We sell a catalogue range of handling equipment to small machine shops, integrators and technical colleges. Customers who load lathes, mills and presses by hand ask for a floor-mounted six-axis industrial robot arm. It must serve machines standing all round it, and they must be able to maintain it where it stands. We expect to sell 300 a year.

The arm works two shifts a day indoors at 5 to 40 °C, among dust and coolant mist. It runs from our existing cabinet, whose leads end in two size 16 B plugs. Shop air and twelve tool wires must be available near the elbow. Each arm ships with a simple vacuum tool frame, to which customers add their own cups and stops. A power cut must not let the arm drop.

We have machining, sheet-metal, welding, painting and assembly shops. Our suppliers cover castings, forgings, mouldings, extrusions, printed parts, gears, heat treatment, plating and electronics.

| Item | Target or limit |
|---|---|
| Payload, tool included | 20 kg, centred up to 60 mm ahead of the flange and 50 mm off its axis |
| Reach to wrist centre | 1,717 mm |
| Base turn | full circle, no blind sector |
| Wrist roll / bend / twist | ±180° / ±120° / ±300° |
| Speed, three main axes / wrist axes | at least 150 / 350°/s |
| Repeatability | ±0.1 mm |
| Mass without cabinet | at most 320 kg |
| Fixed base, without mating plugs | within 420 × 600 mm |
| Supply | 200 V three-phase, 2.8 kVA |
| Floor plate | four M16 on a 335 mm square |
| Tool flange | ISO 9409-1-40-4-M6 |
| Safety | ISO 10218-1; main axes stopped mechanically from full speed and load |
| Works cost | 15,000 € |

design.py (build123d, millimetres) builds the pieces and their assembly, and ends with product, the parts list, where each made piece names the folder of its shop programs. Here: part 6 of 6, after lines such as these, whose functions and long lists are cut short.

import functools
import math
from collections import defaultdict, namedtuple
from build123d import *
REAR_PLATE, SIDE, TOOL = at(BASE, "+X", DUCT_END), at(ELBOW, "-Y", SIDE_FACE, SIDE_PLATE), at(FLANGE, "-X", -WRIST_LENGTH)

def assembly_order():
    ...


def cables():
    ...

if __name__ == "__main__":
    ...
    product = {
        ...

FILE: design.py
        "couples": [
            {"follows": "J1 rotor", "drive": "J1", "ratio": 121, "between": ["J1 input gear-1", "J1 eccentric shaft-1"], "unit": True},
            {"follows": "J2 rotor", "drive": "J2", "ratio": 121, "between": ["J2 input gear-1", "J2 eccentric shaft-1"], "unit": True},
            {"follows": "J3 rotor", "drive": "J3", "ratio": -121, "between": ["J3 input gear-1", "J3 eccentric shaft-1"], "unit": True},
            {"follows": "J4 rotor", "drive": "J4", "ratio": -80, "between": ["J4 wave generator-1", "J4 flexspline-1"], "unit": True},
            {"follows": "J5 input", "drive": "J5", "ratio": -80, "between": ["J5 wave generator-1", "J5 flexspline-1"], "unit": True},
            {"follows": "J5 rotor", "drive": "J5 input", "between": ["J5 motor pulley-1", "J5 driven pulley-1"], "belt": "J5 belt-1"},
            {"follows": "J6 input", "drive": "J6", "ratio": -50, "between": ["J6 wave generator-1", "J6 flexspline-1"], "unit": True},
            {"follows": "J6 cross shaft", "drive": "J6 input", "ratio": 1, "between": ["Mitre gear-1", "Mitre gear-2"]},
            # Bending J5 also rolls one mitre gear round the other, which turns J6 by a fiftieth; the controller cancels it, and no couple says so
            {"follows": "J6 rotor", "drive": "J6 cross shaft", "between": ["J6 motor pulley-1", "J6 driven pulley-1"], "belt": "J6 belt-1"},
        ],
        # Torques: motor x ratio x 0.85 (cycloidal) or 0.78 and 0.7 (strain wave), and no more than the reducer's rating.
        # At top speed, which a move only passes through, the motors turn 3530, 3530, 3770, 5330, 5330 and 5000 rpm. J1's could reach 197 degrees a second, but is held to 175 for its stop.
        # With their friction shims (0.45) the flexspline screws hold 270 N m at J4 and J5, and 145 N m at J6.
        "drives": [{"joint": j, "by": [f"{j} motor stator-1", f"{j} motor rotor-1"], "rated": rated, "peak": peak, "speed": speed, "brake": True} | ({"with": "J5"} if j == "J6" else {})
                   for j, rated, peak, speed in (("J1", 850, 2350, 175), ("J2", 1078, 2695, 175), ("J3", 370, 1000, 187),
                                                 ("J4", 39.2, 110, 400), ("J5", 39.2, 110, 400), ("J6", 22, 55, 600))],
        "tools": [{"on": "Tool flange-1", "at": list(TOOL.position), "payload_kg": 20}],
        # The cabinet holds the breaker, the six amplifiers, the brake supply and the two-channel stop circuit, which cuts the drives and drops the brakes; it and its two leads are left out.
        # Motor rail: 200 V three-phase from each amplifier, by the power receptacle.
        # J1 takes 11 A (peak 28) and J2 16 A (peak 40) on 2.5 mm2; peaks of 13 A at J3 go on 0.75 mm2, and of 6 A at J4 to J6 on 0.5 mm2.
        # Earth: 4 mm2 from the power receptacle to its own screw in the base, and on to the lower arm; a core of each power lead earths the motor, and so its link.
        # Brake rail: 24 V, 2.5 A in all, from the cabinet's brake outputs, on two cores of each power lead; as far as the turret's coupler, those of J1 and J2 are leads of their own.
        # Encoder rail: 5 V, 0.9 A in all, from the amplifiers, by the encoder receptacle; each signal lead has supply, serial pair and backup pair.
        # Backup rail: 3.6 V, 0.3 mA, from the pack through the board's diodes to the backup pairs at the encoder receptacle.
        # Twelve user wires run from the socket on the base to the one on the elbow.
        # Air, switched by the cell's valve, runs from the inlet on the base to the outlet on the elbow, and on by the yellow hose to the ejector.
        # The backup leads end on the board's sockets without their plugs
        "cables": cables(),
        "order": assembly_order(),
        "show": [{"move": {"J1": 70, "J2": -75, "J3": 45, "J4": 0, "J5": -76, "J6": 60}, "seconds": 1.6},
                 {"move": {"J1": 10, "J2": -25, "J3": 55, "J4": 45, "J5": -20, "J6": -20}, "seconds": 1.3},
                 {"move": {"J1": -115, "J2": -65, "J3": 35, "J4": -20, "J5": -76, "J6": -90}, "seconds": 1.6},
                 {"move": {"J1": 0, "J2": 0, "J3": 0, "J4": 0, "J5": 0, "J6": 0}, "seconds": 1.6}],
        "stands": False,
        "mounted": ["Base-1"],
        "spec": {"grams": 270000, "volts": 200, "watts": 2800, "mates": [["Tool flange-1", "PCD 40"], ["Base-1", "holes 335"]]},
    }
